# Sidewalk delivery robot

**Who and why**
- We run local deliveries and build and repair our own field equipment.
- We need a small robot that takes one parcel at a time along footpaths and over crossings, watched from a control room.

**Job**
- Payload 10 kg. The usual parcel is 180 x 140 x 130 mm, locked in on the way.
- Customers load and unload it standing or seated: cargo floor 600 to 850 mm above the pavement.
- It tells passers-by what it does, by picture and sound.
- Three hours of driving per charge, at about 160 W on average.

**Limits**
- Footpath rules: at most 700 mm wide, 1,200 mm high, 6 km/h.
- At most 600 mm long, to turn in a lift.
- At most 50 kg empty: two people lift it into a van.

**Street**
- Ramps of 8%, kerb lips of 20 mm, rain and spray.
- With full load it stops from 6 km/h within 3 m down such a ramp, and stays upright.
- It survives 150 N pressed down over a wheel and 200 N up from below when it grounds.

**Safety and service**
- A button on the robot and a remote stop each work without software.
- One person can push a dead robot away.
- Battery change from one side, with one hand tool, in 5 minutes.

**Our navigation kit, fixed**
- Two lidars, 100 mm diameter, 68 high, which together must see all round
- Stereo camera 230 x 32 x 24 mm
- 10.1-inch screen 229 x 149 x 14 mm
- Computer 170 x 170 x 52 mm

**Volume and cost**
- Ten a year.
- Parts and labour under €20,000 each; dedicated tooling under €3,000 in all.

**Making**
- We have an assembly workshop and a small machine shop. Local suppliers cast, mould, print, weld, cut sheet, coat and build electronics.

# The design

**1. What the street asks of the wheels**

I plan for 40 kg empty, so 50 kg laden, with about 70% of it on the driven wheels.
- An 8% ramp pulls with 50 x 9.81 x 0.08 = 39 N.
- For kerb blows I take three times the static wheel load: 3 x 172 = 520 N on each wheel that hits.

**2. Two large wheels in front, a castor behind**

Four driven wheels would scrub in every turn and double the cost of the drives. Two driven wheels steer by their speed difference. They go in front, so that the large tyre meets the kerb first. To pull itself up a 20 mm lip, a 316 mm tyre needs a grip of 77/138 = 0.56; a 200 mm wheel needs 60/80 = 0.75, too much for wet paving.

The wheels stand outside the body, 555 mm apart. Under a 370 mm body the track could be 313 mm at most, and a tall robot would tip sideways sooner. Height is the generous limit, so I stack upwards and keep the footprint small.

The 100 mm castor is the price. Pushing it up a lip from rest takes 147 x 40/30 = 196 N, a grip of 0.57. At 0.6 m/s the robot carries 9 J, and lifting the castor takes 3 J, so it should roll over.

**3. Brakes strong enough to stop, too weak to tip**

By my estimate the laden robot lifts its castor at about 120 N of braking force. A spring-applied brake of 0.25 N m on each motor gives 2 x 0.25 x 23/0.158 = 73 N, which leaves the castor down except in a kerb drop (see Weak spots). Brakes of 0.4 N m would give 116 N, right at the tipping point. On the motor shaft the brake stays small; at the wheel it would need 5.75 N m.

The stop button and the remote receiver each open two channels. Either channel cuts both motor supplies and closes both brakes, without firmware. A knob on the rear frees the brakes through one Bowden cable: the sheath pushes one lever and the wire pulls the other. Each 60 mm lever swings 8 degrees, so the cable needs 2 x 8.4 = 17 mm, the knob's stroke.

**4. A drive that keeps wheel loads out of the gearbox**

Each wheel has a bought 250 W gear motor, 23:1, rated 20 N m and 45 N m peak at the wheel.
- Ramp with rolling drag: 49 N x 0.158/2 = 3.9 N m each.
- Driven wheels up a lip: 172 N x 0.077 = 13 N m each.
- Castor up a lip from rest: 196 x 0.158/2 = 15.5 N m each.

The gearbox output floats, and a 17 mm axle in two 6203 bearings, 48 mm apart, carries the wheel. At 520 N the outboard bearing takes 520 x 101.5/48 = 1,100 N, against a static rating near 4.7 kN. The axle sees 27.8 N m there, or 58 MPa. At peak torque the key presses the aluminium hub with 45/0.0085/(2 x 20) = 132 MPa, about half of yield.

Both drives lie on one line, with 23 mm between their encoders. Each sits on an angle bracket. A kerb blow puts 520 x 0.1125 = 58.5 N m into it, which would bend the 6 mm base plate at 58,500/600 = 98 MPa and splay the wheels. With both wheels on the kerb, a sheet bridge between the bracket tops turns this into 490 N of push above and pull below; with one wheel, the second bracket helps to hold the first. It also carries the two circuit boards.

**5. A frame that ten a year can pay for**

A moulded or cast body would spend the tooling money on its first mould. I use stock 20 x 20 aluminium profile, laser-cut sheet and printed nylon. Aluminium also keeps the robot liftable, and every cover comes off with screws.

**6. Two lidars, two missing posts**

A single lidar on the roof would have the carrier beneath it hiding what stands close by. I leave an open bay under the cargo instead. Only two diagonal posts reach the deck; a lidar stands in each of the other corners. One covers front and right, the other rear and left. Four 12 mm pillars help to carry the deck.

**7. Cargo on top, battery at the back**

The carrier sits on the deck, with its floor 677 mm up. A carrier inside the body would compete with the drives and be too low for customers. The door clears 164 mm in height and about 170 mm in width. A spring throws it open, and a solenoid bolt locks it.

The battery gives 25.6 x 20 = 512 Wh. It stands at the rear, on the castor's bracket, where its 4.8 kg help against tipping forward, and slides out at the rear.

**8. What hangs low**

Two kerb sensors look ahead from under the front corners, down to 66 mm above the ground. Guards of round bar reach down to 50 mm and ground first. At 8 mm a 20 mm lip met at an angle would catch them; at 50 mm they clear it and still hang 16 mm below the sensors. The sensors' sight line passes less than 6 mm above the front bar, so their view is to be tested. The inner skid hangs on two bars: 100 N x 67.5 mm on each gives about 21 MPa at the bored end, and all 200 N over one bar 41 MPa.

A hand on a mudguard bends its 50 x 4 mm steel stay most at the foot's bend: 150 N x 49 mm, about 55 MPa. Each insert in the printed lug is pulled with about 154 N. At the guard's outer edge, 60.5 mm further out, these become 123 MPa and 380 N.

**9. Keeping rain out and cables still**

The dark panes lie on foam tape, the side covers on gaskets, and the fan has a hood. The base plate has six drain holes. Through the shelf, power passes mainly on the left and data on the right. In the bay floor, gaskets seal the cable holes under the lidars and the stop receiver, and split seals grip the other cables. No electric cable crosses a moving joint: the door carries a magnet, and the fixed shell its switch.

**Making**
- Posts and rails: stock profile, sawn; ends tapped where a screw enters.
- Base, shelf, deck and panels: laser-cut, bent where needed, and all but the shelf anodised or powder-coated.
- Drive brackets and axle housings: milled, because their bores align the drive.
- Axles, hubs, sleeves, pillars and guard bars: turned; axle journals ground.
- Rim halves: spun over one former. Only the inner half gets a valve hole.
- Carrier, mudguards, sensor holder, camera housing and fan hood: PA12 powder printing, without moulds.
- Foam and rubber: cut from sheet.
- Bought: gear motors, brakes, encoders, castor, tyres, battery, motor drivers, sensors and controls.

**Assembly and service**
1. Screw rails, posts and panel bars to the base plate, with their slot nuts in place.
2. Fit castor, battery tray and low sensors.
3. Build each drive on the bench, pins included, then bolt it down.
4. Fit motor drivers, kerb sensors and guards, then the bridge and the loaded shelf.
5. Close the frame; add the bay floor, then the deck with its carrier.
6. Lay the last cables; close the front and the switch panel.
7. Clamp and plug in the battery only then, and shut its door.
8. Fit side covers, wheels and mudguards.

A battery change takes six M4 screws, all with a 2.5 mm key, and two plugs.

**Check against the brief**
- Width 676 of 700 mm over the mudguards, height 944 of 1,200 mm, length 518 of 600 mm: met. The anti-tip wheels may add up to 82 mm of length.
- Cargo floor 677 mm, within 600 to 850; the parcel's 140 x 130 mm end passes the door's opening of about 170 x 164: met.
- Navigation kit: lidars, stereo camera, screen and computer are drawn in place at the brief's sizes: met.
- 10 kg payload: counted in the wheel, drive and brake sums; to be tested.
- Mass: 40 kg estimated, without the anti-tip wheels and the larger pack's extra 1.2 kg; to be weighed.
- Speed: 100 rpm gives 5.96 km/h, but the motors' rated 2,400 rpm would give 6.2, so the controller must hold the limit; to be tested.
- Stop on 8%: 50 x 1.67²/(2 x 34) = 2.1 m plus the brakes' reaction; to be tested, with staying upright.
- Ramp and kerb torque: 15.5 N m at most, within the motors' rated 20. Grip on wet lips, 0.56 for the driven wheels and 0.57 for the castor: to be tested.
- Three hours: 512/160 = 3.2 h when new. An aged pack will fall short; to be tested. It takes a 25 Ah pack, which at 80% of its capacity still gives 25.6 x 25 x 0.8/160 = 3.2 h, for about 1.2 kg more and a larger tray. Its room between the motor drivers' plugs, rear bars and shelf must be checked, and its hours tested.
- 150 N and 200 N loads: 123 MPa in the steel stay, which yields at 235, and 41 in the aluminium bars, which yield near 240; the printed lug is to be tested.
- Rain, all-round view, picture and sound: provided for, to be tested.
- Both stops: wired without software; to be tested with wheels raised. Pushing force with brakes freed: to be tested.
- Battery change: one side and one key; the time is to be tested.
- Cost and tooling: not costed; parts, labour and tooling must be priced against €20,000 and €3,000 before release. Stock profile, printing and the shared rim former serve them.

Weak spots:
- If the brakes close during a kerb drop, the laden robot can overturn above about 0.7 m/s. The controller must take lips at 0.6 m/s; there is no anti-tip wheel. A pair must go ahead of the driven wheels, within the 82 mm of length to spare; the height that clears a lip and still catches the robot, and a place outside the low sensors' view, have to be worked out and tested.
- A kerb blow may put about 740 N on the castor and 180 MPa into its steel bracket, which yields at 235 MPa. This is an estimate to be tested.
- The brakes act through gearbox and keys, so a failure there loses that wheel's brake. The other gives 36 N against the ramp's 39 N; only with some 10 N of rolling drag does the robot stop there, in 50 x 1.67²/(2 x 7) = 10 m. Powered wheelchairs brake at the motor too, and 5.75 N m is under a third of the gearbox's rated 20, but 10 m is not 3. This stays open: the buyer must say whether the 3 m also hold after such a failure. If so, the brakes must move to the wheel hubs.

Still to be drawn, and missing from the model below:
- Before any robot goes on the street: anti-tip wheels.
- Can wait while the packs are new: the 25 Ah pack.

design.py (build123d, millimetres) builds the pieces and their assembly, and ends with product, the parts list, where each made piece names the folder of its shop programs. Its other words: bodies: what moves as one, the first standing still; joins: how the copies of a body hold; joints: a tree, each at 0 in the pose drawn; after: joints that move first; holds_by: the pair that keeps a setting, or hand, or load; stops: copies that meet at the end of a range; couples: gears, screws, belts and cables; rolls: how it runs on the floor; springs: their two ends; cables: drawn only; order: each copy with the way it comes from, and how far; show: about six seconds of the product at work; along: threaded on before the wire is fixed; carries: the load of its use; yearly: how many are made in a year; spec: the ratings, loads, sizes and flows of such a product; drives: what moves each axis; tools: tool points with their payload; unit: two parts of one bought reducer or screw; harnesses: wires and cables with their ends, holds and runs, cut to length; tolerances: datums, sizes and fits that matter, by piece. Part 1 of 4:

FILE: design.py
"""Sidewalk delivery robot: a profile frame on two driven wheels and a castor, with a screen, a sensor bay and a locked carrier."""
import math
from functools import cache

from build123d import *


# The screen looks to -y; the robot's own left is +x.
UP, DOWN, LEFT, RIGHT, AHEAD, BACK = (0, 0, 1), (0, 0, -1), (1, 0, 0), (-1, 0, 0), (0, -1, 0), (0, 1, 0)
SIDES = (1, -1)
CUT = Mode.SUBTRACT


def pairs(*spots):
    """Each spot and its mirror image across the centre plane."""
    return [(side * x, *rest) for side in SIDES for x, *rest in spots]


def grid(x, y, dx, dy):
    return [(x + i * dx / 2, y + j * dy / 2) for i in SIDES for j in SIDES]


# ---------------------------------------------------------------- Sizes
# Metric threads
PITCH = {3: 0.5, 4: 0.7, 5: 0.8, 6: 1, 8: 1.25, 12: 1.75}
CLEAR = {3: 3.4, 4: 4.5, 5: 5.5, 6: 6.6, 8: 9}
CLINCH_HOLE = {3: 4.2, 4: 5.4}
INSERT_D, INSERT_L, PILOT_D = 5.6, 6, 2.3  # hole of the M4 heat-set inserts, into whose wall their knurl melts; pilot of the 2.9 tapping screws
END_THREAD, SHORT_THREAD, BAR_THREAD, COUNTERSINK_D, EDGE = 12, 10, 13, 9.2, 0.5

# Frame: profile 20 x 20, slot 6
HALF, PROFILE, ROUND_R = 185, 20, 17
SLOT_W, SLOT_LIP, SLOT_ROOM, SLOT_WALL, SLOT_DEPTH, CORE_D = 6.2, 1.6, 10.5, 3.7, 6.1, 4.2
RAIL_SLOTS, SILL_SLOTS, POST_SLOTS = (0, 90, 180, 270), (0, 90, 270), (180, 270)
MID, INNER = HALF - PROFILE / 2, HALF - PROFILE
BASE_Z, BAY_Z, TOP_Z = 90, 570, 650
SILL_Z, WAIST_Z = BASE_Z + PROFILE, BAY_Z - PROFILE
CORNER_WALL, CAP_WALL, CAP_PIN = 2.4, 1.5, 3
ANGLE_T, ANGLE_W, ANGLE_HOLE = 4.5, 15, 12.5
BAR, BAR_FIXING_ZS, RAIL_SEAT_D, RAIL_SEAT = 15, (155, 455), 9.5, 6.5
BAR_X, BAR_IN, BAR_OUT = INNER - BAR / 2, MID - BAR / 2, MID + BAR / 2
BASE_T, BASE_RAIL_YS, DRAINS = 6, (50, 130), pairs((65, -150), (150, -30), (150, 130))
UNDER_Z = BASE_Z - BASE_T

# Panels
SHEET, THIN, STEEL, PANE, SEAM = 2, 1.5, 4, 3, 0.5
FACE, PANEL_HALF = BAR_OUT + SHEET, INNER - SEAM
SPLIT_Z = 217
FRONT_SCREW_ZS, SENSOR_SCREW_ZS = (239, 476, 535), (125, 182)
BROW, SMILE = (487, 508, 539), (228, 207, 177)  # heights of each dark opening's long edge, corners and short edge
DARK_HALF, DARK_SHORT, DARK_R = 161.5, 98, 9
SCREEN_W, SCREEN_H, SCREEN_Z = 214, 132, 395.5
SCREEN_SCREWS = grid(0, SCREEN_Z, 253, 95)
SCREEN_BODY, GASKET_T, GASKET_SQUEEZE, VESA = (229, 149, 14), 1, 0.5, 75  # VESA 75 mount
SCREEN_PORTS = {"video": (-15, 14), "power": (15, 14)}
WINDOW_W, WINDOW_H, WINDOW_Z = 242, 62, 281
STEREO_X, STEREO_Z, STEREO_LENS = 100, 292, 14
STEREO_BODY, STEREO_SCREW_X, FOOT_SPACER = (230, 32, 24), 22, (6, 5)
STEREO_FOOT = pairs((34, 234))
PANE_LAP, BOND_T = 5, 0.5  # the panes are bonded by foam tape
RELIEF_ZS, RELIEF_H, RELIEF_DEPTH = (214, 501), 40, 4  # the panes' ends lie in these recesses of the front bars
FOAM_W, FOAM_T, FOAM_SQUEEZE, HATCH_GAP = 6, 4, 1.5, 3  # closed-cell seals behind the seams
CAMERA_PANE = (WINDOW_W + 4 * PANE_LAP, WINDOW_H + 8)
STEREO_REACH = BOND_T + PANE + GASKET_T + STEREO_BODY[2]
NOSE_W, NOSE_TOP_W, NOSE_H, NOSE_Z = 114, 86, 54, 141
NOSE_BAR, NOSE_BAR_PITCH = (64, 6), 20
NOSE_CAMERA, NOSE_SCREW_X = (80, 38, 21), 47
SONAR_X, SIDE_SONAR_X, SONAR_Z, SONAR_PITCH, SONAR_D, OVAL_W = 79.5, 119.5, 135.5, 26, 16, 23
SONAR_L, SONAR_TURN, HOLDER_T, HOLDER_TAB_X = 12, 25, 11, 30
COVER_SCREWS, BLOCK_ENDS, BLOCK_FIXING = pairs((BAR_X, 140), (BAR_X, 515)), (-20, 8), 12
HATCH_Z, HATCH_SCREW_ZS, SWITCH_SCREW_ZS = 331, (125, 305), (378, 535)
STOP_AT, BREAKER_AT, CHARGE_AT, SERVICE_AT, AERIAL_AT, FAN_AT = (0, 505), (75, 450), (10, 425), (120, 410), (75, 515), (-95, 470)
FAN, FAN_T, FAN_PITCH, BUTTON_HOLE, AERIAL_HOLE, HOOD = 80, 25, 71.5, 22.3, 12.3, (92, 100, 32)
SERVICE_D, CHARGE_D, SOCKET_PLAY = 16, 20, 0.3  # GX16 and GX20, so that neither plug fits the other's socket
RELEASE_AT, RELEASE_L, RELEASE_STROKE, RELEASE_RISER = (120, 470), 45, 17, (140, 28)  # the knob that frees both brakes
INTAKE_Z, INTAKE, FILTER_T = 195, (190, 80), 4

# Wheels: tyre 12 1/2 x 2 1/4 on a 203 bead seat
TYRE_D, TYRE_W, TRACK, AXLE_Y, KNOBS = 316, 57, 555, -100, 40
AXLE_Z, WHEEL_X = TYRE_D / 2, TRACK / 2
BEAD_D, RIM_D, CARCASS_R = 203, 225, 26.5
RIM_W, RIM_T, RIM_R, VALVE_AT, VALVE_HOLE, RIM_PCD, HUB_PCD = 38, 2.5, 3, 10.5, 8.5, 172, 58
BEAD_GAP, BAND_T = RIM_W - 8, 1.5
DISC_D, DISC_HOLE, DISC_SPACER = 220, 26, 20
GUARD_R, GUARD_CROWN, GUARD_T = 178, 56, 4
GUARD_PLAN = [(22, -108, 22), (39, -55, 120), (45, -22, 20), (62, -4, 4), (45, 14, 20), (40, 60, 120), (28, 124, 24)]  # one flank seen from above: corners and their radii
LUG_X, LUG_Z, LUG_HEEL, LUG_ARC, STAY_W, STAY_PITCH, STAY_FOOT_X = 41, 134, 114, 26, 50, 32, 215

# Drives; places along the axle count from the centre plane
HOUSING_W, HOUSING_H, HOUSING_R, HOUSING_END, HOUSING_BEVEL, PLUG_X, PLUG_Z = 94, 76, 12, 240, 3, 192, 180
HOUSING_BOLTS, SPIGOT_D, SPIGOT_PLAY, SPIGOT_L, LIP_D = grid(0, 0, 74, 58), 50, 0.04, 4, 34
AXLE_D, BEARING_RACE, BEARING_D, BEARING_W, BEARING_XS = 17, 24.4, 40, 12, (170, 218)  # bearings 6203
CIRCLIP_X, CIRCLIP_GROOVE_D, CIRCLIP_GROOVE_W = 230.2, 42.5, 1.85  # DIN 472
SLEEVE_D, SLEEVE_BORE, SLEEVE_X, SEAL_W, SEAL_LEAD = 25, 17.2, 230, 7, 0.8
HUB_X, HUB_END, HUB_D, HUB_FLANGE_D, HUB_FLANGE_T = 246, 290, 36, 74, 10
AXLE_START, STUB_D, STUB_END, COLLAR_D, THREAD_X, AXLE_END, RELIEF_D, RELIEF_W = 129, 15, 163, 22, 288, 308, 9.4, 3.15
KEY, KEY_L, KEY_DEPTH, KEY_RISE, KEY_XS = 5, 25, 3, 2.3, (144, 267)  # DIN 6885
BRACKET_T, BRACKET_H, BRACKET_FOOT, BRACKET_W = 10, 120, 80, 100
FOOT_BOLTS, FOOT_DOWELS, DOWEL_D, BRIDGE_PITCH = grid(120, 0, 40, 74), [(120, -37), (120, 37)], 6, 32
GEARBOX_X, GEARBOX_D, GEARBOX_PCD, MOTOR_X, MOTOR_D, MOTOR_SHAFT_D, RATIO = 105, 76, 64, 55, 80, 11, 23
GEARBOX_END = INNER - BRACKET_T
OUTPUT_D, OUTPUT_FLOAT = 25, 0.3  # the gearbox's output has no bearing: the axle alone centres it
BRAKE_D, BRAKE_L, BRAKE_PCD, BRAKE_BORE, FRICTION_T, ENCODER_D, ENCODER_L = 56, 32, 48, 8, 2, 40, 11.5
LEVER_DEPTH, LEVER_L, LEVER_T, LEVER_RISE, LEVER_SWING = 14, 60, 3, 30, 8  # the brakes' release levers

# Castor, and the guards under the front corners
CASTOR_D, CASTOR_W, CASTOR_Y, CASTOR_TRAIL = 100, 32, 172, 38
CASTOR_H, CASTOR_PLATE, WELL_R, HAT_HALF, WELL_PLUG = 128, (100, 85, 3), 94, 96, 16
CASTOR_BOLTS, HAT_BOLTS = grid(0, CASTOR_Y, 80, 60), grid(0, 130, 238, 70)
HAT_T, TONGUE_R = 5, 8  # the castor bracket's plate, and the radius at the root of its tongue
SKID, SKID_Z, SKID_XS, HOOP_Y, HOOP_L, LEG_PITCH, HOOP_D = 16, 58, (MID, 102), -105, 90, 66, 15
KERB_X, KERB_D, KERB_H, KERB_EAR, LEAD_HOLE = 140, 42, 18, 25, 13
KERB_DIP = 7  # the kerb sensors look ahead, and see the ground 630 in front of the axle

# Battery and electronics
VOLTS = 25.6
AMPS = {"main": 27, "charge": 5, "driver": 10, "brake": 0.3, "chopper": 3, "stop": 0.7, "computer": 1.8, "switch": 1.4, "router": 0.2, "screen": 0.67, "fan": 0.2, "lock": 0.67, "lamp": 0.25, "control": 0.6}
BATTERY, BATTERY_Y, MAT_T, PAD, PAD_T, PAD_SQUEEZE, GUIDE_T = (250, 100, 160), 114, 4, (80, 26), 3, 1, 2.5
BATTERY_PORTS = {"load": (95, -20), "charge": (5, -20)}
TRAY_Z = CASTOR_H + HAT_T
BATTERY_Z = TRAY_Z + SHEET + MAT_T
BATTERY_TOP, CLAMP_Y = BATTERY_Z + BATTERY[2], BATTERY_Y + BATTERY[1] / 2 + PAD_T
TRAY_SCREWS, CLAMP_SCREWS = grid(0, 118, 148, 52), pairs((142, 276))
DRIVER, DRIVER_SPOTS, DRIVER_EAR = (96, 60, 26), pairs((100, 24)), 54
DRIVER_PORTS = {"phases": (-30, 14), "hall": (-12, 14), "encoder": (4, 14), "bus": (20, 14), "power": (36, 14)}
IMU, IMU_Y, IMU_EAR = (36, 36, 16), 0, 23
CHOPPER, CHOPPER_Y, CHOPPER_EAR = (56, 36, 24), 38, 33
BRIDGE_Z, BRIDGE_HALF, BRIDGE_Y, BRIDGE_L, STANDOFF_H, BOARD_T = BASE_Z + BRACKET_H, 170, -68, 124, 10, 1.6
POWER_BOARD, POWER_X, CONTROL_BOARD, CONTROL_X, BOARD_EDGE, BOARD_R = (160, 104), 68, (110, 90), -85, 5, 3
SHELF_Z, SHELF_HALF, SHELF_SCREW_Z, SHELF_FRONT = 340, 164.5, 352, -145
SHELF_GROMMETS = [(-110, -112), (75, -112), (42, 132)]
COMPUTER, COMPUTER_AT, SWITCH, SWITCH_AT, ROUTER, ROUTER_AT, EAR = (170, 170, 52), (-72, 55), (128, 50, 32), (90, -20), (90, 56, 30), (108, 78), 12
COMPUTER_PORTS = {"power": (68, 14), "net": (45, 16), "video": (20, 14), "sound": (20, 32), **{f"usb{k + 1}": (-5 - 22 * (k % 3), 14 + 18 * (k // 3)) for k in range(6)}}
SWITCH_PORTS = {"power": (54, 0), **{f"net{k + 1}": (-52 + 18 * k, 0) for k in range(6)}}
ROUTER_PORTS = {"net": (0, 0), "aerial": (-28, 0), "power": (30, 0)}
SHELF_NUTS = [*grid(*COMPUTER_AT, 120, COMPUTER[1] + EAR), *((x, y + s * (size[1] + EAR) / 2) for (x, y), size in ((SWITCH_AT, SWITCH), (ROUTER_AT, ROUTER)) for s in SIDES)]
MOUTHS = {"usb": (12.6, 5.2), "net": (11.9, 6.9), "video": (14.2, 4.8), "power": (7.2, 4.2), "sound": (10.2, 4.8), "aerial": (6.4, 6.4)}  # USB-A, RJ45, HDMI, Micro-Fit, JST PH, SMA
BREAKER_TERMINALS, MOUNT_H = (16, 34), 4.5
BIG_GROMMET, SMALL_GROMMET = (40, 32, 48, 2.2), (25, 19, 31, 2)  # hole, bore, flange and its thickness

# Sensor bay and deck
FLOOR_Z, FLOOR_HALF, DECK_Z = BAY_Z + SHEET, 182, 671
FLOOR_SCREWS, DECK_SCREW_YS = [*grid(0, 0, 2 * MID, 120), (75, -MID), (-75, MID)], (-110, 110)
LIDAR_SPOTS, LIDAR_D, LIDAR_H, LIDAR_BAND = [(-140, -140), (140, 140)], 100, 68, (14, 52)
LIDAR_SCREWS, LIDAR_GASKET_D = [(17, -17), (-17, 17)], 80
BED_T, BED_SQUEEZED = 1, 0.8  # gaskets keep the rain out of the cable holes under lidars and receiver
SCANNER_AT, SCANNER_D, SCANNER_H, SCANNER_TRAY, SCANNER_TRAY_T, HANGER_L = (103, -100), 94, 44, (45, 158, -166, -40), 8, 70
HANGERS, SCANNER_SCREWS = [(91, -154), (54, -50), (148, -50)], pairs((30, 0))
SCANNER_Z, TRAY_HANGERS = DECK_Z - SHEET - HANGER_L, [(x - SCANNER_AT[0], y - SCANNER_AT[1]) for x, y in HANGERS]
PILLARS, PILLAR_D, STUD_L = grid(0, 0, 76, 304), 12, 8.5
PILLAR_L = DECK_Z - SHEET - FLOOR_Z
TURRET, TURRET_Y, WALL = (62, 34, 77), -176, 3
TURRET_SCREWS = pairs((24, 26))
EYE_D, EYE_BODY_D, EYE_Z, LAMP, LAMP_Z, LAMP_EAR = 26, 20, 636, (58, 9), 594, 38
RECEIVER, RECEIVER_AT, BUTTON_Z = (34, 46, 46), (-70, -135), 603
RECEIVER_SCREWS, RECEIVER_HOLE = [(10, -15), (-10, 15)], 16
RISER_Y, FLOOR_RISER, SIGNAL_RISER = -116, (0, -112), (-70, -60)
CABLE_SEALS = {  # each seal's place in the bay floor and its size, and the place and diameter of each cable in it
    "Riser seal": (FLOOR_RISER, BIG_GROMMET, {"lock seal": (9, 4, 4.3), "speaker seal": (-7, 6, 2.9), "bay camera seal": (-8, -7, 3.5), "depth camera seal": (2, -7, 3.5)}),
    "Scanner seal": (SCANNER_AT, SMALL_GROMMET, {"scanner seal": (0, 0, 3.8)}),
    "Signal seal": (SIGNAL_RISER, SMALL_GROMMET, {"signal seal": (0, 0, 5.6)})}

# Carrier; its heights count from its underside
CARRIER_Z, CARRIER_W, CARRIER_H, CARRIER_R, CARRIER_EDGE = 674, 310, 238, 24, 12
CARRIER_FRONT, BULKHEAD_Y, CARRIER_REAR, REAR_H, REAR_R, BILGE_R = -135, -100, 142, 244, 44, 18
CARRIER_FEET, FASCIA_SCREW_ZS, FASCIA_LUG = grid(0, 25, 220, 170), (45, 190), 14
VENT_ROWS, VENT_Z, VENT_PITCH, VENT_H, VENT_STARTS, VENT_LENGTHS, VENT_GAP = 19, 38, 7.65, 3.5, (38.5, 30), (9, 12, 22, 22), 6
INSET_W, INSET_H, INSET_Z = 31, 90, 126.5
INSET_SEAT = 7  # from the bulkhead to the depth camera's back
NOTCH = (64, 50, 9)
POD_W, POD_H, POD_Z, POD_RIM, POD_PROUD = 106, 41, 249, 4.5, 2
DOOR_FRONT, DOOR_LOW, DOOR_HIGH, DOOR_OPEN = -90, 22, 196, 95
PIVOT_R, PIVOT_Y, PIN_D, PIN_L = 5, 100, 4, 45
PIVOT_X = CARRIER_W / 2 - PIVOT_R
DOOR_GAP, LEDGE_T, LEDGE_H, LEDGE_END, RIB_ZS, RIB_H, PULL_ZS = 1, 4, 5, 72, (60, 110, 184), 12, (130, 170)
TAIL_L, TAIL_T, STOP_T = 34, 6, 5  # the door's tail, and the wall that stops it
SPRING_WIRE, SPRING_R, SPRING_PITCH, SPRING_TURNS, SPRING_LEG, SPRING_Z, SPRING_WOUND = 1, 3, 1.1, 16, 18, 33, 180  # 105 N mm on the shut door, 50 on the open one
SPRING_H, SENSOR_AT, MAGNET_D, MAGNET_T, REED_L = SPRING_PITCH * SPRING_TURNS, (147.5, 75), 6, 3, 19
BOLT_X, BOLT_Z, BOLT_D, BOLT_STROKE, LOCK_EAR = 138, 110, 6, 10, 17
SPEAKER, SPEAKER_X, SPEAKER_Z, SPEAKER_EAR, CLOTH_T = (45, 70, 22), 76, 107, 40, 0.5


# ---------------------------------------------------------------- Features
def at(point, way=UP, along=None):
    """A place whose z points that way."""
    return Location(Plane(point, x_dir=along, z_dir=way))


def circle_of(d, count, start=0):
    return [(d / 2 * math.cos(a), d / 2 * math.sin(a)) for a in (math.radians(start + 360 * k / count) for k in range(count))]


def upright(height=0, y=0):
    """A sketch plane that faces ahead; its heights count from that far below the piece's origin."""
    return Plane((0, y, -height), x_dir=LEFT, z_dir=AHEAD)


def block(x0, x1, y0, y1, z0, z1, mode=Mode.ADD):
    with Locations(((x0 + x1) / 2, (y0 + y1) / 2, (z0 + z1) / 2)):
        Box(abs(x1 - x0), abs(y1 - y0), abs(z1 - z0), mode=mode)


def rod(d, low, high, spots=((0, 0),), plane=Plane.XY, mode=Mode.ADD):
    """Round bars square to the plane."""
    with Locations(*[plane.location * Pos(x, y, (low + high) / 2) for x, y in spots]):
        Cylinder(d / 2, abs(high - low), mode=mode)


def bore(d, low, high, spots=((0, 0),), plane=Plane.XY):
    rod(d, low, high, spots, plane, CUT)


def drill_depth(d, depth):
    return depth + 3 * PITCH[d]


def tapped(d, depth, places):
    """Blind threads, drilled three pitches deeper."""
    with Locations(*places):
        Cylinder(d / 2, depth, align=(Align.CENTER, Align.CENTER, Align.MAX), mode=CUT)
        Cylinder((d - PITCH[d]) / 2, drill_depth(d, depth), align=(Align.CENTER, Align.CENTER, Align.MAX), mode=CUT)


def slab(face, low, high, plane=Plane.XY, mode=Mode.ADD):
    extrude(plane.offset(low) * face, amount=high - low, dir=plane.z_dir, mode=mode)


def oblong(w, h, r=0, spots=((0, 0),)):
    with BuildSketch() as shape:
        with Locations(*spots):
            if not r:
                Rectangle(w, h)
            elif 2 * r >= min(w, h):
                SlotOverall(max(w, h), min(w, h), rotation=90 * (h > w))
            else:
                RectangleRounded(w, h, r)
    return shape.sketch


def outline(corners):
    """A polygon; a third number rounds that corner."""
    with BuildSketch() as shape:
        Polygon(*[c[:2] for c in corners], align=None)
        for x, y, r in (c for c in corners if len(c) > 2):
            fillet(shape.vertices().sort_by_distance((x, y, 0))[0], r)
    return shape.sketch


def hexagon(flats):
    with BuildSketch() as shape:
        RegularPolygon(flats / 2, 6, major_radius=False)
    return shape.sketch


def strip(corners, t, r=None):
    """Sheet with square bends, seen along them: one face runs through the corners, and the metal lies to its left."""
    r, points = r or t, [Vector(c) for c in corners]
    ways = [(b - a).normalized() for a, b in zip(points, points[1:])]
    lefts = [Vector(-w.Y, w.X) * t for w in ways]
    near, far = [corners[0]], [tuple(points[0] + lefts[0])[:2]]
    for k in range(1, len(points) - 1):
        outside = ways[k - 1].cross(ways[k]).Z > 0
        near.append((*corners[k], r + t * outside))
        far.append((*tuple(points[k] + lefts[k - 1] + lefts[k])[:2], r + t * (not outside)))
    return outline([*near, corners[-1], tuple(points[-1] + lefts[-1])[:2], *far[::-1]])


def turned(profile, mode=Mode.ADD):
    revolve(Plane.XZ * outline(profile), axis=Axis.Z, mode=mode)


# ---------------------------------------------------------------- Frame
def profile_section(slots, quarter_round=False):
    """The 20 x 20 profile, with a slot at each angle given."""
    h = PROFILE / 2
    flank = [(h + 1, SLOT_W / 2), (h - SLOT_LIP, SLOT_W / 2), (h - SLOT_LIP, SLOT_ROOM / 2), (h - SLOT_WALL, SLOT_ROOM / 2), (h - SLOT_DEPTH, SLOT_ROOM / 2 + SLOT_WALL - SLOT_DEPTH)]
    skin = outline([(-h, -h, 1), (h, -h, 1), (h, h, ROUND_R if quarter_round else 1), (-h, h, 1)])
    slot = outline([*flank, *[(x, -y) for x, y in flank[::-1]]])
    with BuildSketch() as section:
        add(skin)
        for angle in slots:
            add(slot, rotation=angle, mode=CUT)
        Circle(CORE_D / 2, mode=CUT)
    return section.sketch


def round_profile(length, tapped_ends):
    with BuildPart() as bar:
        slab(profile_section(POST_SLOTS, True), 0, length)
        for end in tapped_ends:
            bore(5, end - END_THREAD, end + END_THREAD)
    return bar.part


def make_tall_post():
    return round_profile(TOP_Z - BASE_Z, (0, TOP_Z - BASE_Z))


def make_short_post():
    return round_profile(BAY_Z - BASE_Z, (0,))


def make_top_rail():
    return round_profile(2 * INNER, (0, 2 * INNER))


def make_side_rail():
    with BuildPart() as rail:
        slab(profile_section(RAIL_SLOTS), -INNER, INNER, Plane.YZ)
    return rail.part


def make_cross_rail():
    with BuildPart() as rail:
        slab(profile_section(RAIL_SLOTS), -INNER, INNER, Plane.YZ)
        bore(CLEAR[5], -PROFILE, PROFILE, pairs((BAR_X, 0)))
        bore(RAIL_SEAT_D, PROFILE / 2 - RAIL_SEAT, PROFILE, pairs((BAR_X, 0)))
    return rail.part


def make_sill_rail():
    with BuildPart() as rail:
        slab(profile_section(SILL_SLOTS), -INNER, INNER, Plane.YZ)
        bore(CLEAR[5], -PROFILE, PROFILE, pairs((BAR_X, 0)))
    return rail.part


def panel_bar(foot, screw_heights):
    """Lies along a post, takes the rails on its ends, and carries the panels and the shelf."""
    with BuildPart() as bar:
        slab(oblong(BAR, BAR), 0, WAIST_Z - foot)
        tapped(5, BAR_THREAD, [at((0, 0, 0), DOWN), at((0, 0, WAIST_Z - foot))])
        bore(CLEAR[5], -BAR, BAR, [(0, z - foot) for z in BAR_FIXING_ZS], Plane.YZ)
        bore(4, -BAR, BAR, [(0, z) for z in screw_heights], upright(foot))
        with Locations(at((0, -BAR / 2, SHELF_SCREW_Z - foot), AHEAD)):
            CounterSinkHole(CLEAR[4] / 2, COUNTERSINK_D / 2, counter_sink_angle=90)
    return bar.part


def make_front_bar():
    drilled = panel_bar(SILL_Z, SENSOR_SCREW_ZS + FRONT_SCREW_ZS)
    with BuildPart() as bar:
        add(drilled)
        slab(oblong(BAR, RELIEF_H, 0, [(0, z) for z in RELIEF_ZS]), BAR / 2 - RELIEF_DEPTH, BAR, upright(SILL_Z), CUT)
    return bar.part


def make_rear_bar():
    return panel_bar(BASE_Z, HATCH_SCREW_ZS + SWITCH_SCREW_ZS)


LEG_SPOTS = grid(0, HOOP_Y, 2 * MID, LEG_PITCH)
BASE_RAIL_SCREWS = pairs(*[(MID, y) for y in BASE_RAIL_YS])
BASE_BOLTS, BASE_DOWELS = (pairs(*[(x, AXLE_Y + y) for x, y in spots]) for spots in (FOOT_BOLTS, FOOT_DOWELS))
DRIVER_SCREWS = [(x + s * DRIVER_EAR, y) for x, y in DRIVER_SPOTS for s in SIDES]
KERB_SCREWS, IMU_SCREWS = pairs((KERB_X - KERB_EAR, AXLE_Y), (KERB_X + KERB_EAR, AXLE_Y)), pairs((IMU_EAR, IMU_Y))
CHOPPER_SCREWS = pairs((CHOPPER_EAR, CHOPPER_Y))
BASE_FRAME_SCREWS = [*grid(0, 0, 2 * MID, 2 * MID), *grid(0, 0, 2 * BAR_X, 2 * MID), *BASE_RAIL_SCREWS, *LEG_SPOTS]
BASE_THREADS = {4: DRIVER_SCREWS, 3: KERB_SCREWS + IMU_SCREWS + CHOPPER_SCREWS}


def make_base_plate():
    recess = INNER - BAR - 3
    with BuildPart() as base:
        slab(oblong(2 * HALF, 2 * HALF, ROUND_R), 0, BASE_T)
        slab(oblong(2 * recess, 2 * (PROFILE - 4), 6, [(0, -HALF)]), 0, BASE_T, mode=CUT)
        slab(oblong(2 * WELL_R, 4 * WELL_R, WELL_R, [(0, CASTOR_Y + WELL_R)]), 0, BASE_T, mode=CUT)  # the castor swings here
        bore(CLEAR[5], 0, BASE_T, BASE_FRAME_SCREWS)
        bore(CLEAR[8], 0, BASE_T, BASE_BOLTS)
        bore(DOWEL_D, 0, BASE_T, BASE_DOWELS)
        bore(CLEAR[6], 0, BASE_T, HAT_BOLTS + DRAINS)
        bore(LEAD_HOLE, 0, BASE_T, pairs((KERB_X, AXLE_Y)))
        for d, spots in BASE_THREADS.items():
            bore(d, 0, BASE_T, spots)
    return base.part


def make_castor_bracket():
    rise, out, foot = CASTOR_H - BASE_Z, HAT_HALF + HAT_T, 132
    front, rear = -WELL_R - 2, BAR_OUT - 2 - CASTOR_Y
    tongue = [(HAT_HALF - HAT_T, 0), (HAT_HALF - HAT_T, rear), (HAT_HALF - 2 * HAT_T, rear, TONGUE_R), (CASTOR_PLATE[0] / 2 + 5, CASTOR_PLATE[1] / 2 + 3, 10)]
    with BuildPart() as bracket:
        slab(strip([(-foot, 0), (-HAT_HALF, 0), (-HAT_HALF, rise), (HAT_HALF, rise), (HAT_HALF, 0), (foot, 0)], HAT_T), -rear, -front - 2 * HAT_T, upright())
        slab(strip([(front, 1), (front, rise), (0, rise)], HAT_T), 3 * HAT_T - out, out - 3 * HAT_T, Plane.YZ)  # splash wall
        slab(outline([*tongue, *[(-x, *rest) for x, *rest in tongue[::-1]]]), rise, rise + HAT_T)
        for d, spots in ((CLEAR[8], CASTOR_BOLTS), (CLEAR[6], HAT_BOLTS), (4, TRAY_SCREWS)):
            bore(d, 0, rise + HAT_T, [(x, y - CASTOR_Y) for x, y in spots])
    return bracket.part


def make_well_plug():
    """Shuts a corner of the castor's well against spray; drawn into the walls that squeeze it."""
    with BuildPart() as plug:
        slab(oblong(WELL_PLUG, WELL_PLUG), 0, TRAY_Z - BASE_Z)
    return plug.part


def make_battery_tray():
    half, front, rear, height = BATTERY[0] / 2 + PAD_T, -BATTERY[1] / 2, CLAMP_Y - BATTERY_Y - SHEET, 158
    ear = CLAMP_SCREWS[0][0] + 10
    with BuildPart() as tray:
        slab(strip([(ear, rear + SHEET), (half, rear + SHEET), (half, front), (-half, front), (-half, rear + SHEET), (-ear, rear + SHEET)], SHEET), 3 * SHEET, height)
        slab(strip([(rear, SHEET), (front, SHEET), (front, height)], SHEET), 2 * SHEET - half, half - 2 * SHEET, Plane.YZ)
        slab(oblong(90, 90, 12, pairs((58, 82))), -front, SHEET - front, upright(), CUT)
        bore(CLEAR[4], 0, SHEET, [(x, y - BATTERY_Y) for x, y in TRAY_SCREWS])
        bore(18, 0, SHEET, [(x, y - BATTERY_Y) for x, y in CASTOR_BOLTS if y < CASTOR_Y])
        bore(CLINCH_HOLE[4], 0, SHEET, CLAMP_SCREWS, upright(TRAY_Z, rear + SHEET))
    return tray.part


def make_battery_mat():
    with BuildPart() as mat:
        slab(oblong(BATTERY[0] - 10, BATTERY[1] - 8, 5), 0, MAT_T)
        bore(18, 0, MAT_T, [(x, y - BATTERY_Y) for x, y in TRAY_SCREWS + CASTOR_BOLTS if y < CASTOR_Y])
    return mat.part


def make_battery_clamp():
    top, z = BATTERY_TOP + PAD_T, CLAMP_SCREWS[0][1]
    with BuildPart() as clamp:
        slab(oblong(2 * (INNER - BAR - 1), 30, 4), -SHEET, 0, upright())
        slab(strip([(-45, top - z), (0, top - z), (0, 0)], SHEET), -70, 70, Plane.YZ)
        bore(CLEAR[4], -SHEET, 0, CLAMP_SCREWS, upright(z))
    return clamp.part


def make_battery_pad():
    """Drawn into the battery that it presses."""
    with BuildPart() as pad:
        slab(oblong(*PAD, 3), -PAD_T - PAD_SQUEEZE, 0)
    return pad.part


def make_battery_guide():
    """The battery slides between two of these, with play."""
    with BuildPart() as guide:
        slab(oblong(*PAD, 3), 0, GUIDE_T)
    return guide.part


def board_holes(size):
    return grid(0, 0, size[0] - 2 * BOARD_EDGE, size[1] - 2 * BOARD_EDGE)


POWER_HOLES = [*board_holes(POWER_BOARD), *((0, s * (POWER_BOARD[1] / 2 - BOARD_EDGE)) for s in SIDES)]
CONTROL_HOLES = board_holes(CONTROL_BOARD)
STANDOFFS = [*((POWER_X + x, y) for x, y in POWER_HOLES), *((CONTROL_X + x, y) for x, y in CONTROL_HOLES)]
FLANGE_TIE_Z = 198
FLANGE_TIES = {  # pairs of holes for cable ties in the bridge's rear (1) and front (-1) flanges
    "left supply": (142, 1), "left brake": (124, 1), "right brake drop": (106, 1), "chopper": (22, 1), "left kerb drop": (-25, 1), "inertial unit": (-58, 1), "right bus": (-112, 1), "right kerb": (-142, 1),
    "ranger 1": (-116, -1), "ranger 2": (-95, -1), "ranger 3": (-25, -1), "ranger 4": (15, -1)}
BRIDGE_SCREWS = grid(0, AXLE_Y - BRIDGE_Y, 2 * INNER - BRACKET_T, BRIDGE_PITCH)


def make_bridge():
    """Braces the two drive brackets against each other, and carries both boards."""
    half = BRIDGE_L / 2
    with BuildPart() as bridge:
        slab(strip([(half, -18), (half, SHEET), (-half, SHEET), (-half, -18)], SHEET), 2 - GEARBOX_END, GEARBOX_END - 2, Plane.YZ)
        for x, edge in FLANGE_TIES.values():
            bore(4, 0, -edge * half, [(x + s * 4, FLANGE_TIE_Z) for s in SIDES], upright(BRIDGE_Z))
        slab(oblong(2 * BRIDGE_HALF, BRIDGE_L - 6 * SHEET, 4), 0, SHEET)
        bore(CLEAR[5], 0, SHEET, BRIDGE_SCREWS)
        bore(CLINCH_HOLE[3], 0, SHEET, STANDOFFS)
    return bridge.part


def bare_board(size, holes):
    with BuildPart() as board:
        slab(oblong(*size, BOARD_R), 0, BOARD_T)
        bore(3.2, 0, BOARD_T, holes)
    return board.part


def make_power_board():
    return bare_board(POWER_BOARD, POWER_HOLES)


def make_control_board():
    return bare_board(CONTROL_BOARD, CONTROL_HOLES)


def make_shelf():
    ear_in, ear_top, skirt = 140, 22, -SHELF_FRONT
    with BuildPart() as shelf:
        slab(strip([(SHELF_HALF + 6, -18), (SHELF_HALF + 6, 0), (-SHELF_HALF - 6, 0), (-SHELF_HALF - 6, -18)], SHEET), -skirt, skirt, upright())
        block(-ear_in, ear_in, 0, BAR_IN - 4 * SHEET, -SHEET, 0)
        for low, high in ((ear_in, SHELF_HALF), (-SHELF_HALF, -ear_in)):
            slab(strip([(-BAR_IN, ear_top), (-BAR_IN, -SHEET), (BAR_IN, -SHEET), (BAR_IN, ear_top)], SHEET), low, high, Plane.YZ)
        bore(CLINCH_HOLE[4], -HALF, HALF, pairs((BAR_X, SHELF_SCREW_Z)), upright(SHELF_Z))
        bore(CLINCH_HOLE[4], -SHEET, 0, SHELF_NUTS)
        bore(BIG_GROMMET[0], -SHEET, 0, SHELF_GROMMETS)
        bore(SMALL_GROMMET[0], -SHEET, 0, [RELEASE_RISER])
    return shelf.part


FLOOR_LIDAR_SCREWS = [(x + dx, y + dy) for x, y in LIDAR_SPOTS for dx, dy in LIDAR_SCREWS]
FLOOR_RECEIVER_SCREWS = [(RECEIVER_AT[0] + x, RECEIVER_AT[1] + y) for x, y in RECEIVER_SCREWS]
FLOOR_TURRET_SCREWS = [(x, TURRET_Y + y) for x, y in TURRET_SCREWS]


def make_bay_floor():
    h, notch, r = FLOOR_HALF, INNER - 1, ROUND_R - (HALF - FLOOR_HALF)
    with BuildPart() as floor:
        slab(outline([(-h, -h, r), (notch, -h, 1), (notch, -notch, 1), (h, -notch, 1), (h, h, r), (-notch, h, 1), (-notch, notch, 1), (-h, notch, 1)]), 0, SHEET)
        bore(CLEAR[4], 0, SHEET, FLOOR_SCREWS + FLOOR_RECEIVER_SCREWS)
        bore(CLEAR[5], 0, SHEET, FLOOR_LIDAR_SCREWS + PILLARS)
        bore(CLEAR[3], 0, SHEET, FLOOR_TURRET_SCREWS)
        bore(BIG_GROMMET[0], 0, SHEET, [FLOOR_RISER])
        bore(SMALL_GROMMET[0], 0, SHEET, [SCANNER_AT, SIGNAL_RISER, *LIDAR_SPOTS])
        bore(RECEIVER_HOLE, 0, SHEET, [RECEIVER_AT])
    return floor.part


def make_lidar_gasket():
    """Drawn into the lidar that squeezes it."""
    with BuildPart() as gasket:
        rod(LIDAR_GASKET_D, 0, BED_T)
        bore(SMALL_GROMMET[0], 0, BED_T)
        bore(CLEAR[5], 0, BED_T, LIDAR_SCREWS)
    return gasket.part


def make_receiver_gasket():
    """Drawn into the receiver that squeezes it."""
    with BuildPart() as gasket:
        slab(oblong(*RECEIVER[:2], 3), 0, BED_T)
        bore(RECEIVER_HOLE, 0, BED_T)
        bore(CLEAR[4], 0, BED_T, RECEIVER_SCREWS)
    return gasket.part


def make_top_deck():
    drop, flat = TOP_Z + 1 - DECK_Z, INNER - 3 * SHEET
    with BuildPart() as deck:
        for plane in (Plane.XZ, Plane.YZ):
            slab(strip([(INNER, drop), (INNER, 0), (-INNER, 0), (-INNER, drop)], SHEET), -flat, flat, plane)
        bore(CLEAR[4], -HALF, HALF, [(y, TOP_Z + PROFILE / 2 - DECK_Z) for y in DECK_SCREW_YS], Plane.YZ)
        bore(CLEAR[6], -SHEET, 0, PILLARS)
        bore(CLEAR[4], -SHEET, 0, HANGERS + CARRIER_FEET)
        bore(SMALL_GROMMET[0], -SHEET, 0, [(0, RISER_Y)])
    return deck.part


STUD_RELIEF_D, STUD_RELIEF_W = 4.6, 2


def make_pillar():
    r, end, neck = PILLAR_D / 2, PILLAR_L + STUD_L, PILLAR_L + STUD_RELIEF_W
    with BuildPart() as pillar:
        turned([(0, 0), (r - EDGE, 0), (r, EDGE), (r, PILLAR_L - EDGE), (r - EDGE, PILLAR_L), (STUD_RELIEF_D / 2, PILLAR_L), (STUD_RELIEF_D / 2, neck), (3, neck), (3, end - 0.7), (2.3, end), (0, end)])
        tapped(5, SHORT_THREAD, [at((0, 0, 0), DOWN)])
    return pillar.part


def make_scanner_tray():
    x0, x1, y0, y1 = SCANNER_TRAY
    cx, cy = SCANNER_AT
    with BuildPart() as tray:
        slab(oblong(x1 - x0, y1 - y0, 4, [((x0 + x1) / 2 - cx, (y0 + y1) / 2 - cy)]), -SCANNER_TRAY_T, 0)
        bore(CLEAR[4], -SCANNER_TRAY_T, 0, SCANNER_SCREWS + TRAY_HANGERS)
        bore(22, -SCANNER_TRAY_T, 0)
    return tray.part


def make_camera_housing():
    w, deep, h = TURRET
    with BuildPart() as housing:
        slab(oblong(w, h, 3, [(0, h / 2)]), -deep, 0, upright())
        slab(oblong(2 * LAMP_EAR + 10, 10, 3, [(0, LAMP_Z)]), -9, 0, upright(FLOOR_Z))
        bore(PILOT_D, -9, 0, pairs((LAMP_EAR, LAMP_Z)), upright(FLOOR_Z))
        block(WALL - w / 2, w / 2 - WALL, WALL, deep, WALL, h - 2, CUT)
        for x, y in TURRET_SCREWS:
            block(x - 5, x + 5, y - 5, y + 5, WALL, 11)
        bore(PILOT_D, 0, 11, TURRET_SCREWS)
        rod(EYE_D - 1, -14, 0, [(0, EYE_Z)], upright(FLOOR_Z))
        bore(EYE_BODY_D + 0.2, -deep, 0, [(0, EYE_Z)], upright(FLOOR_Z))
        slab(oblong(LAMP[0] - 5.6, LAMP[1] - 2.6, 0, [(0, LAMP_Z)]), -WALL, 0, upright(FLOOR_Z), CUT)
    return housing.part


# ---------------------------------------------------------------- Panels
def dark_opening(heights):
    long, corner, short = heights
    flank = [(DARK_HALF, long, DARK_R), (DARK_HALF, corner, DARK_R), (DARK_SHORT, short, 2 * DARK_R)]
    return outline([*flank, *[(-x, z, r) for x, z, r in flank[::-1]]])


def panel_blank(low, high):
    return oblong(2 * PANEL_HALF, high - low, 1, [(0, (low + high) / 2)])


def nose_outline(less=0):
    """The barrel-shaped opening of the low camera."""
    top, wide, high = NOSE_TOP_W / 2 - less, NOSE_W / 2 - less, NOSE_H / 2 - less
    with BuildSketch() as shape:
        with BuildLine():
            for s in SIDES:
                ThreePointArc((s * top, NOSE_Z - s * high), (s * wide, NOSE_Z), (s * top, NOSE_Z + s * high))
                Line((s * top, NOSE_Z + s * high), (-s * top, NOSE_Z + s * high))
        make_face()
    return shape.sketch


def sonar_spots(x):
    return grid(0, SONAR_Z, 2 * x, SONAR_PITCH)


def make_front_panel():
    face = upright(SPLIT_Z)
    with BuildPart() as panel:
        slab(panel_blank(SPLIT_Z + SEAM / 2, WAIST_Z - SEAM), 0, SHEET, face)
        for opening in (dark_opening(BROW), dark_opening(SMILE), oblong(SCREEN_W, SCREEN_H, 2, [(0, SCREEN_Z)]), oblong(WINDOW_W, WINDOW_H, 1, [(0, WINDOW_Z)])):
            slab(opening, 0, SHEET, face, CUT)
        bore(CLEAR[4], 0, SHEET, SCREEN_SCREWS + pairs(*[(BAR_X, z) for z in FRONT_SCREW_ZS]), face)
        bore(CLEAR[3], 0, SHEET, STEREO_FOOT, face)
    return panel.part


def make_sensor_panel():
    face = upright(SILL_Z)
    with BuildPart() as panel:
        slab(panel_blank(SILL_Z + SEAM, SPLIT_Z - SEAM / 2), 0, SHEET, face)
        for opening in (dark_opening(SMILE), nose_outline(), oblong(OVAL_W, SONAR_D + 1, SONAR_D, sonar_spots(SIDE_SONAR_X))):
            slab(opening, 0, SHEET, face, CUT)
        bore(SONAR_D + 1.5, 0, SHEET, sonar_spots(SONAR_X), face)
        bore(CLEAR[4], 0, SHEET, pairs(*[(BAR_X, z) for z in SENSOR_SCREW_ZS]), face)
    return panel.part


def pane_outline(heights):
    """Laps its opening all round; the lower pane also reaches round the camera bracket's spacers."""
    opening, panel = dark_opening(heights), panel_blank(SILL_Z, WAIST_Z)
    x, z = STEREO_FOOT[0]
    tongue = oblong(2 * x + 20, 14, 3, [(0, z)])
    with BuildSketch() as shape:
        add(opening)
        offset(amount=PANE_LAP)
        add(panel, mode=Mode.INTERSECT)
        if heights == SMILE:
            add(tongue)
            with Locations(*STEREO_FOOT):
                Circle(FOOT_SPACER[0] / 2 + 0.25, mode=CUT)
    return shape.sketch


def dark_pane(heights):
    with BuildPart() as pane:
        slab(pane_outline(heights), -PANE, 0, upright(heights[0]))
    return pane.part


def pane_tape(heights):
    """A closed ring round the opening."""
    with BuildPart() as tape:
        slab(pane_outline(heights), -BOND_T, 0, upright(heights[0]))
        slab(dark_opening(heights), -BOND_T, 0, upright(heights[0]), CUT)
    return tape.part


def make_upper_window():
    return dark_pane(BROW)


def make_lower_window():
    return dark_pane(SMILE)


def make_window_tape():
    return pane_tape(BROW)


def make_lower_window_tape():
    return pane_tape(SMILE)


def make_camera_window():
    with BuildPart() as pane:
        slab(oblong(*CAMERA_PANE, 2), -PANE, 0, upright())
        bore(STEREO_LENS + 1, -PANE, 0, pairs((STEREO_X, STEREO_Z)), upright(WINDOW_Z))
    return pane.part


def make_camera_tape():
    with BuildPart() as tape:
        slab(oblong(*CAMERA_PANE, 2), -BOND_T, 0, upright())
        slab(oblong(WINDOW_W + 1, WINDOW_H + 1, 1), -BOND_T, 0, upright(), CUT)
    return tape.part


def make_lens_gasket():
    """Drawn into the stereo camera that squeezes it."""
    with BuildPart() as gasket:
        rod(STEREO_LENS + 10, -GASKET_T - GASKET_SQUEEZE, 0, plane=upright())
        bore(STEREO_LENS, -GASKET_T - GASKET_SQUEEZE, 0, plane=upright())
    return gasket.part


def make_screen_gasket():
    """Drawn into the screen that squeezes it."""
    with BuildPart() as gasket:
        slab(oblong(*SCREEN_BODY[:2], 3), -GASKET_T - GASKET_SQUEEZE, 0, upright())
        slab(oblong(SCREEN_W + 1, SCREEN_H + 1, 2), -GASKET_T - GASKET_SQUEEZE, 0, upright(), CUT)
    return gasket.part


def make_screen_bracket():
    half, deep, foot = SCREEN_BODY[0] / 2 + 2, GASKET_T + SCREEN_BODY[2], 136
    with BuildPart() as bracket:
        slab(strip([(-foot, 0), (-half, 0), (-half, deep), (half, deep), (half, 0), (foot, 0)], THIN), -58, 58)
        slab(oblong(58, 50, 6, [(0, 6)]), -2 * deep, 0, upright(), CUT)
        slab(oblong(46, 80, 6, pairs((78, 0))), -2 * deep, 0, upright(), CUT)
        bore(CLINCH_HOLE[4], -THIN, 0, SCREEN_SCREWS, upright(SCREEN_Z))
        bore(CLEAR[4], -2 * deep, 0, grid(0, 0, VESA, VESA), upright())
    return bracket.part


def make_camera_bracket():
    foot, heel = STEREO_FOOT[0][1], FOOT_SPACER[1]
    with BuildPart() as bracket:
        slab(strip([(STEREO_REACH, STEREO_Z + 12 - foot), (STEREO_REACH, 11), (heel, 11), (heel, -5)], THIN), -44, 44, Plane.YZ)
        bore(CLINCH_HOLE[3], -THIN, 0, STEREO_FOOT, upright(foot, heel))
        bore(CLEAR[4], -THIN, 0, pairs((STEREO_SCREW_X, STEREO_Z)), upright(foot, STEREO_REACH))
    return bracket.part


def make_side_cover():
    flank = Plane.YZ.shift_origin((0, 0, -SILL_Z))
    with BuildPart() as cover:
        slab(panel_blank(SILL_Z + SEAM, WAIST_Z - SEAM), 0, SHEET, flank)
        slab(oblong(HOUSING_W + 2, HOUSING_H + 2, HOUSING_R + 1, [(AXLE_Y, AXLE_Z)]), 0, SHEET, flank, CUT)
        bore(CLEAR[4] + 0.3, 0, SHEET, COVER_SCREWS, flank)
    return cover.part


def make_cover_gasket():
    """Drawn into the frame and the axle housing that squeeze it; it steps round the cover blocks and the angle brackets."""
    flank, middle = Plane.YZ.shift_origin((0, 0, -SILL_Z)), [(0, (SILL_Z + WAIST_Z) / 2)]
    w, h = 2 * (INNER + FOAM_SQUEEZE), WAIST_Z - SILL_Z + 2 * FOAM_SQUEEZE
    steps = [(2 * BAR, BLOCK_ENDS[1] - BLOCK_ENDS[0], [(math.copysign(INNER, y), z + sum(BLOCK_ENDS) / 2) for y, z in COVER_SCREWS]), (2 * PROFILE, 2 * PROFILE, pairs((INNER, WAIST_Z)))]
    with BuildPart() as gasket:
        slab(oblong(w, h, 0, middle), 0, FOAM_T, flank)
        slab(oblong(w - 2 * FOAM_W, h - 2 * FOAM_W, 0, middle), 0, FOAM_T, flank, CUT)
        for wide, high, spots in [*steps, (HOUSING_W, HOUSING_H, [(AXLE_Y, AXLE_Z)])]:
            slab(oblong(wide + 2 * FOAM_W, high + 2 * FOAM_W, 0, spots), 0, FOAM_T, flank)
        for wide, high, spots in steps:
            slab(oblong(wide, high, 0, spots), 0, FOAM_T, flank, CUT)
        slab(oblong(HOUSING_W - 2 * FOAM_SQUEEZE, HOUSING_H - 2 * FOAM_SQUEEZE, HOUSING_R - FOAM_SQUEEZE, [(AXLE_Y, AXLE_Z)]), 0, FOAM_T, flank, CUT)
        slab(oblong(w, h, 0, middle), 0, FOAM_T, flank, Mode.INTERSECT)
    return gasket.part


def make_seam_strip():
    """Stands over a panel's edge; drawn into the rail that squeezes it."""
    with BuildPart() as seal:
        slab(oblong(2 * (INNER - BAR), FOAM_W), 0, FOAM_T, upright())
    return seal.part


def make_cover_block():
    """Screwed to a post; the cover's screw lies on the x axis."""
    with BuildPart() as cover_block:
        slab(oblong(BAR, BAR), *BLOCK_ENDS)
        bore(4, -BAR, BAR, plane=Plane.YZ)
        bore(CLEAR[5], -BAR, BAR, plane=upright(BLOCK_FIXING))
    return cover_block.part


FAN_SCREWS = grid(*FAN_AT, FAN_PITCH, FAN_PITCH)


def make_switch_panel():
    face = upright(HATCH_Z)
    with BuildPart() as panel:
        slab(panel_blank(HATCH_Z + SEAM, WAIST_Z - SEAM), 0, SHEET, face)
        for rise in range(-32, 33, 8):  # fan grille
            slab(oblong(round(2 * math.sqrt((FAN / 2 - 2) ** 2 - rise ** 2)), 5, 5, [(FAN_AT[0], FAN_AT[1] + rise)]), 0, SHEET, face, CUT)
        bore(CLEAR[4], 0, SHEET, FAN_SCREWS + pairs(*[(BAR_X, z) for z in SWITCH_SCREW_ZS]), face)
        bore(BUTTON_HOLE, 0, SHEET, [STOP_AT, BREAKER_AT, RELEASE_AT], face)
        for d, spot in ((CHARGE_D, CHARGE_AT), (SERVICE_D, SERVICE_AT)):
            bore(d + SOCKET_PLAY, 0, SHEET, [spot], face)
        bore(AERIAL_HOLE, 0, SHEET, [AERIAL_AT], face)
    return panel.part


def make_fan_hood():
    """Keeps the rain off the fan's grille; it seats on z = 0 and is open toward -y, which is down."""
    (w, h, deep), posts = HOOD, grid(0, 0, FAN_PITCH, FAN_PITCH)
    with BuildPart() as hood:
        slab(outline([(-w / 2, w / 2 - h), (w / 2, w / 2 - h), (w / 2, w / 2, 8), (-w / 2, w / 2, 8)]), 0, deep)
        offset(amount=-SHEET, openings=[hood.faces().sort_by(axis)[0] for axis in (Axis.Y, Axis.Z)])
        rod(11, 0, deep - 1, posts)
        bore(INSERT_D, 0, INSERT_L + 4, posts)
    return hood.part


def make_battery_door():
    face = upright(BASE_Z)
    with BuildPart() as door:
        slab(panel_blank(BASE_Z + SEAM, HATCH_Z + SEAM - HATCH_GAP), 0, SHEET, face)
        slab(oblong(2 * HAT_HALF, 2 * (TRAY_Z + 1 - BASE_Z), 4, [(0, BASE_Z)]), 0, SHEET, face, CUT)
        slab(oblong(52, 5, 5, [(x, INTAKE_Z + z) for x in (-60, 0, 60) for z in range(-25, 26, 10)]), 0, SHEET, face, CUT)  # air intake
        bore(CLEAR[4], 0, SHEET, pairs(*[(BAR_X, z) for z in HATCH_SCREW_ZS]), face)
    return door.part


def make_air_filter():
    with BuildPart() as mat:
        slab(oblong(*INTAKE, 5), 0, FILTER_T, upright())
    return mat.part


SIDE_SONARS = [Pos(s * (SIDE_SONAR_X - 9), 16, SONAR_Z - SILL_Z) * Rot(0, 0, s * SONAR_TURN) for s in SIDES]

def make_sensor_holder():
    """Fills the barrel-shaped opening, and holds the low camera and the four rangers."""
    face, top = upright(SILL_Z), SMILE[2] - PANE_LAP - 1 - SILL_Z
    cans = [(0, s * SONAR_PITCH / 2) for s in SIDES]
    with BuildPart() as holder:
        block(-138, 138, 0.2, HOLDER_T, 0, top)
        slab(nose_outline(SEAM), -1, 4, face)
        fillet(holder.faces().sort_by(Axis.Y)[0].edges(), 1.5)
        for x in (-HOLDER_TAB_X, HOLDER_TAB_X):  # tabs that reach behind the sill
            block(x - 10, x + 10, HOLDER_T, BAR_OUT - INNER + 5, 0, 6)
            block(x - 10, x + 10, BAR_OUT - INNER, BAR_OUT - INNER + 5, 2 - PROFILE, 0)
        bore(CLEAR[5], -2 * PROFILE, 0, pairs((HOLDER_TAB_X, -PROFILE / 2)), upright())
        for place in SIDE_SONARS:
            seat = Plane(place * upright().location)
            slab(oblong(22, 49), 0, 11, seat)
            bore(SONAR_D + 0.5, 0, 30, cans, seat)
        bore(SONAR_D + 0.5, -HOLDER_T, 0, sonar_spots(SONAR_X), face)
        slab(oblong(NOSE_CAMERA[0] + 0.6, NOSE_CAMERA[1] + 0.6, 3, [(0, NOSE_Z)]), -HOLDER_T, 1, face, CUT)
        slab(oblong(NOSE_BAR[0] + 0.6, NOSE_BAR[1] + 0.6, 4, [(0, NOSE_Z + s * NOSE_BAR_PITCH / 2) for s in SIDES]), 0, 5, face, CUT)
        bore(PILOT_D, -HOLDER_T, -2, pairs((NOSE_SCREW_X, NOSE_Z)), face)
    return holder.part


# ---------------------------------------------------------------- Drives and wheels
GEARBOX_BOLTS, BRAKE_SCREWS = circle_of(GEARBOX_PCD, 4), circle_of(BRAKE_PCD, 3, 60)
MOTOR_THREADS = circle_of(BRAKE_PCD, 6, LEVER_RISE)  # the brake can be turned on the motor in steps of 60 degrees
PLUG_HOLES = [((s * HOUSING_W / 2, PLUG_Z - AXLE_Z, PLUG_X - INNER), (s, 0, 0)) for s in SIDES]
STAY_BOLTS = pairs((STAY_PITCH / 2, STAY_FOOT_X - INNER))
HEAD_SEAT_D, HEAD_SEAT_DEPTH = 10, 5.5
BRACKET_SECTION = [(0, 0), (0, BRACKET_H), (-BRACKET_T, BRACKET_H), (-BRACKET_T, BRACKET_T), (-BRACKET_FOOT, BRACKET_T), (-BRACKET_FOOT, 0)]


def make_drive_bracket():
    """Its heel lies along y at the origin, and its foot points to -x."""
    web = Plane.YZ.shift_origin((0, 0, AXLE_Z - BASE_Z))
    with BuildPart() as bracket:
        slab(outline(BRACKET_SECTION), -BRACKET_W / 2, BRACKET_W / 2, upright())
        bore(SPIGOT_D, -BRACKET_T, 0, plane=web)
        chamfer(bracket.edges().filter_by(GeomType.CIRCLE).sort_by(Axis.X)[-1], EDGE)
        bore(CLEAR[6], -BRACKET_T, 0, HOUSING_BOLTS, web)
        bore(CLEAR[5], -BRACKET_T, 0, GEARBOX_BOLTS, web)
        bore(HEAD_SEAT_D, -HEAD_SEAT_DEPTH, 0, GEARBOX_BOLTS, web)
        for d, spots in ((8, FOOT_BOLTS), (DOWEL_D, FOOT_DOWELS), (LEAD_HOLE, [(KERB_X, 0)])):
            bore(d, 0, BRACKET_T, [(x - INNER, y) for x, y in spots])
        tapped(5, SHORT_THREAD, [at((-BRACKET_T / 2, s * BRIDGE_PITCH / 2, BRACKET_H)) for s in SIDES])
    return bracket.part


def make_axle_housing():
    """Its seat on the bracket lies on z = 0; y points up in the robot."""
    end, seat, groove = HOUSING_END - INNER, BEARING_XS[0] - INNER, CIRCLIP_X - INNER
    with BuildPart() as housing:
        slab(oblong(HOUSING_W, HOUSING_H, HOUSING_R), 0, end)
        chamfer(housing.faces().sort_by(Axis.Z)[-1].edges(), HOUSING_BEVEL)
        rod(SPIGOT_D - SPIGOT_PLAY, -SPIGOT_L, 0)
        chamfer(housing.edges().sort_by(Axis.Z)[0], EDGE)
        bore(BEARING_D, seat, end)
        chamfer(housing.faces().sort_by(Axis.Z)[-1].inner_wires()[0].edges(), SEAL_LEAD)
        bore(LIP_D, -SPIGOT_L, seat)
        bore(CIRCLIP_GROOVE_D, groove, groove + CIRCLIP_GROOVE_W)
        tapped(6, END_THREAD, [at((x, y, 0), DOWN) for x, y in HOUSING_BOLTS])
        tapped(5, SHORT_THREAD, [at((x, HOUSING_H / 2, z), BACK) for x, z in STAY_BOLTS])
        tapped(4, SHORT_THREAD, [at(*mouth) for mouth in PLUG_HOLES])
    return housing.part


def axle_profile():
    """Diameters and places from the gearbox's end to the thread's."""
    stub, seat, journal = STUB_D - 0.02, AXLE_D - 0.02, AXLE_D + 0.01  # the journals are m5
    steps = [(stub - 2, AXLE_START), (stub, AXLE_START + 1), (stub, STUB_END), (journal, STUB_END + 2), (journal, BEARING_XS[0] + BEARING_W), (COLLAR_D, BEARING_XS[0] + BEARING_W),
             (COLLAR_D, BEARING_XS[1]), (journal, BEARING_XS[1]), (journal, SLEEVE_X - 1), (seat, SLEEVE_X), (seat, THREAD_X - 1), (seat - 2, THREAD_X), (12, THREAD_X), (12, AXLE_END - 1.25), (9.5, AXLE_END)]
    return [(d, x - AXLE_START) for d, x in steps]


CENTRE_HOLE_D = 4
CENTRE_HOLE_DEPTH = CENTRE_HOLE_D / 2 / math.tan(math.radians(30))


def make_axle():
    length, neck = AXLE_END - AXLE_START, THREAD_X - AXLE_START
    with BuildPart() as axle:
        turned([(0, CENTRE_HOLE_DEPTH), (CENTRE_HOLE_D / 2, 0), *[(d / 2, z) for d, z in axle_profile()], (CENTRE_HOLE_D / 2, length), (0, length - CENTRE_HOLE_DEPTH)])
        turned([(RELIEF_D / 2, neck), (7, neck), (7, neck + RELIEF_W), (RELIEF_D / 2, neck + RELIEF_W)], CUT)
        for x, d in zip(KEY_XS, (STUB_D, AXLE_D)):
            slab(oblong(KEY, KEY_L, KEY, [(0, x)]), -d, KEY_DEPTH - d / 2, upright(AXLE_START), CUT)
    return axle.part


def sleeve_profile():
    length = HUB_X - SLEEVE_X
    return [(SLEEVE_D - 2, 0), (SLEEVE_D, 2.5), (SLEEVE_D, length - 0.5), (SLEEVE_D - 1, length)]


def make_seal_sleeve():
    with BuildPart() as sleeve:
        turned([(SLEEVE_BORE / 2, 0), *[(d / 2, z) for d, z in sleeve_profile()], (SLEEVE_BORE / 2, HUB_X - SLEEVE_X)])
    return sleeve.part


HUB_BOLTS, RIM_BOLTS = circle_of(HUB_PCD, 4, 45), circle_of(RIM_PCD, 6, 30)


def hub_profile():
    seat, end, pilot = WHEEL_X - RIM_T - HUB_X, HUB_END - HUB_X, HUB_D - 0.2
    back = seat - HUB_FLANGE_T
    return [(HUB_D - 2, 0), (HUB_D, 1), (HUB_D, back - 3), (HUB_D + 6, back), (HUB_FLANGE_D - 1, back), (HUB_FLANGE_D, back + 0.5),
            (HUB_FLANGE_D, seat - 0.5), (HUB_FLANGE_D - 1, seat), (pilot, seat), (pilot, end - 1), (pilot - 2, end)]


def make_hub():
    end, r = HUB_END - HUB_X, AXLE_D / 2
    with BuildPart() as hub:
        turned([(r, EDGE), (r + EDGE, 0), *[(d / 2, z) for d, z in hub_profile()], (r + EDGE, end), (r, end - EDGE)])
        block(0, r + KEY_RISE, -KEY / 2, KEY / 2, 0, end, CUT)
        bore(6, 0, end, HUB_BOLTS)
    return hub.part
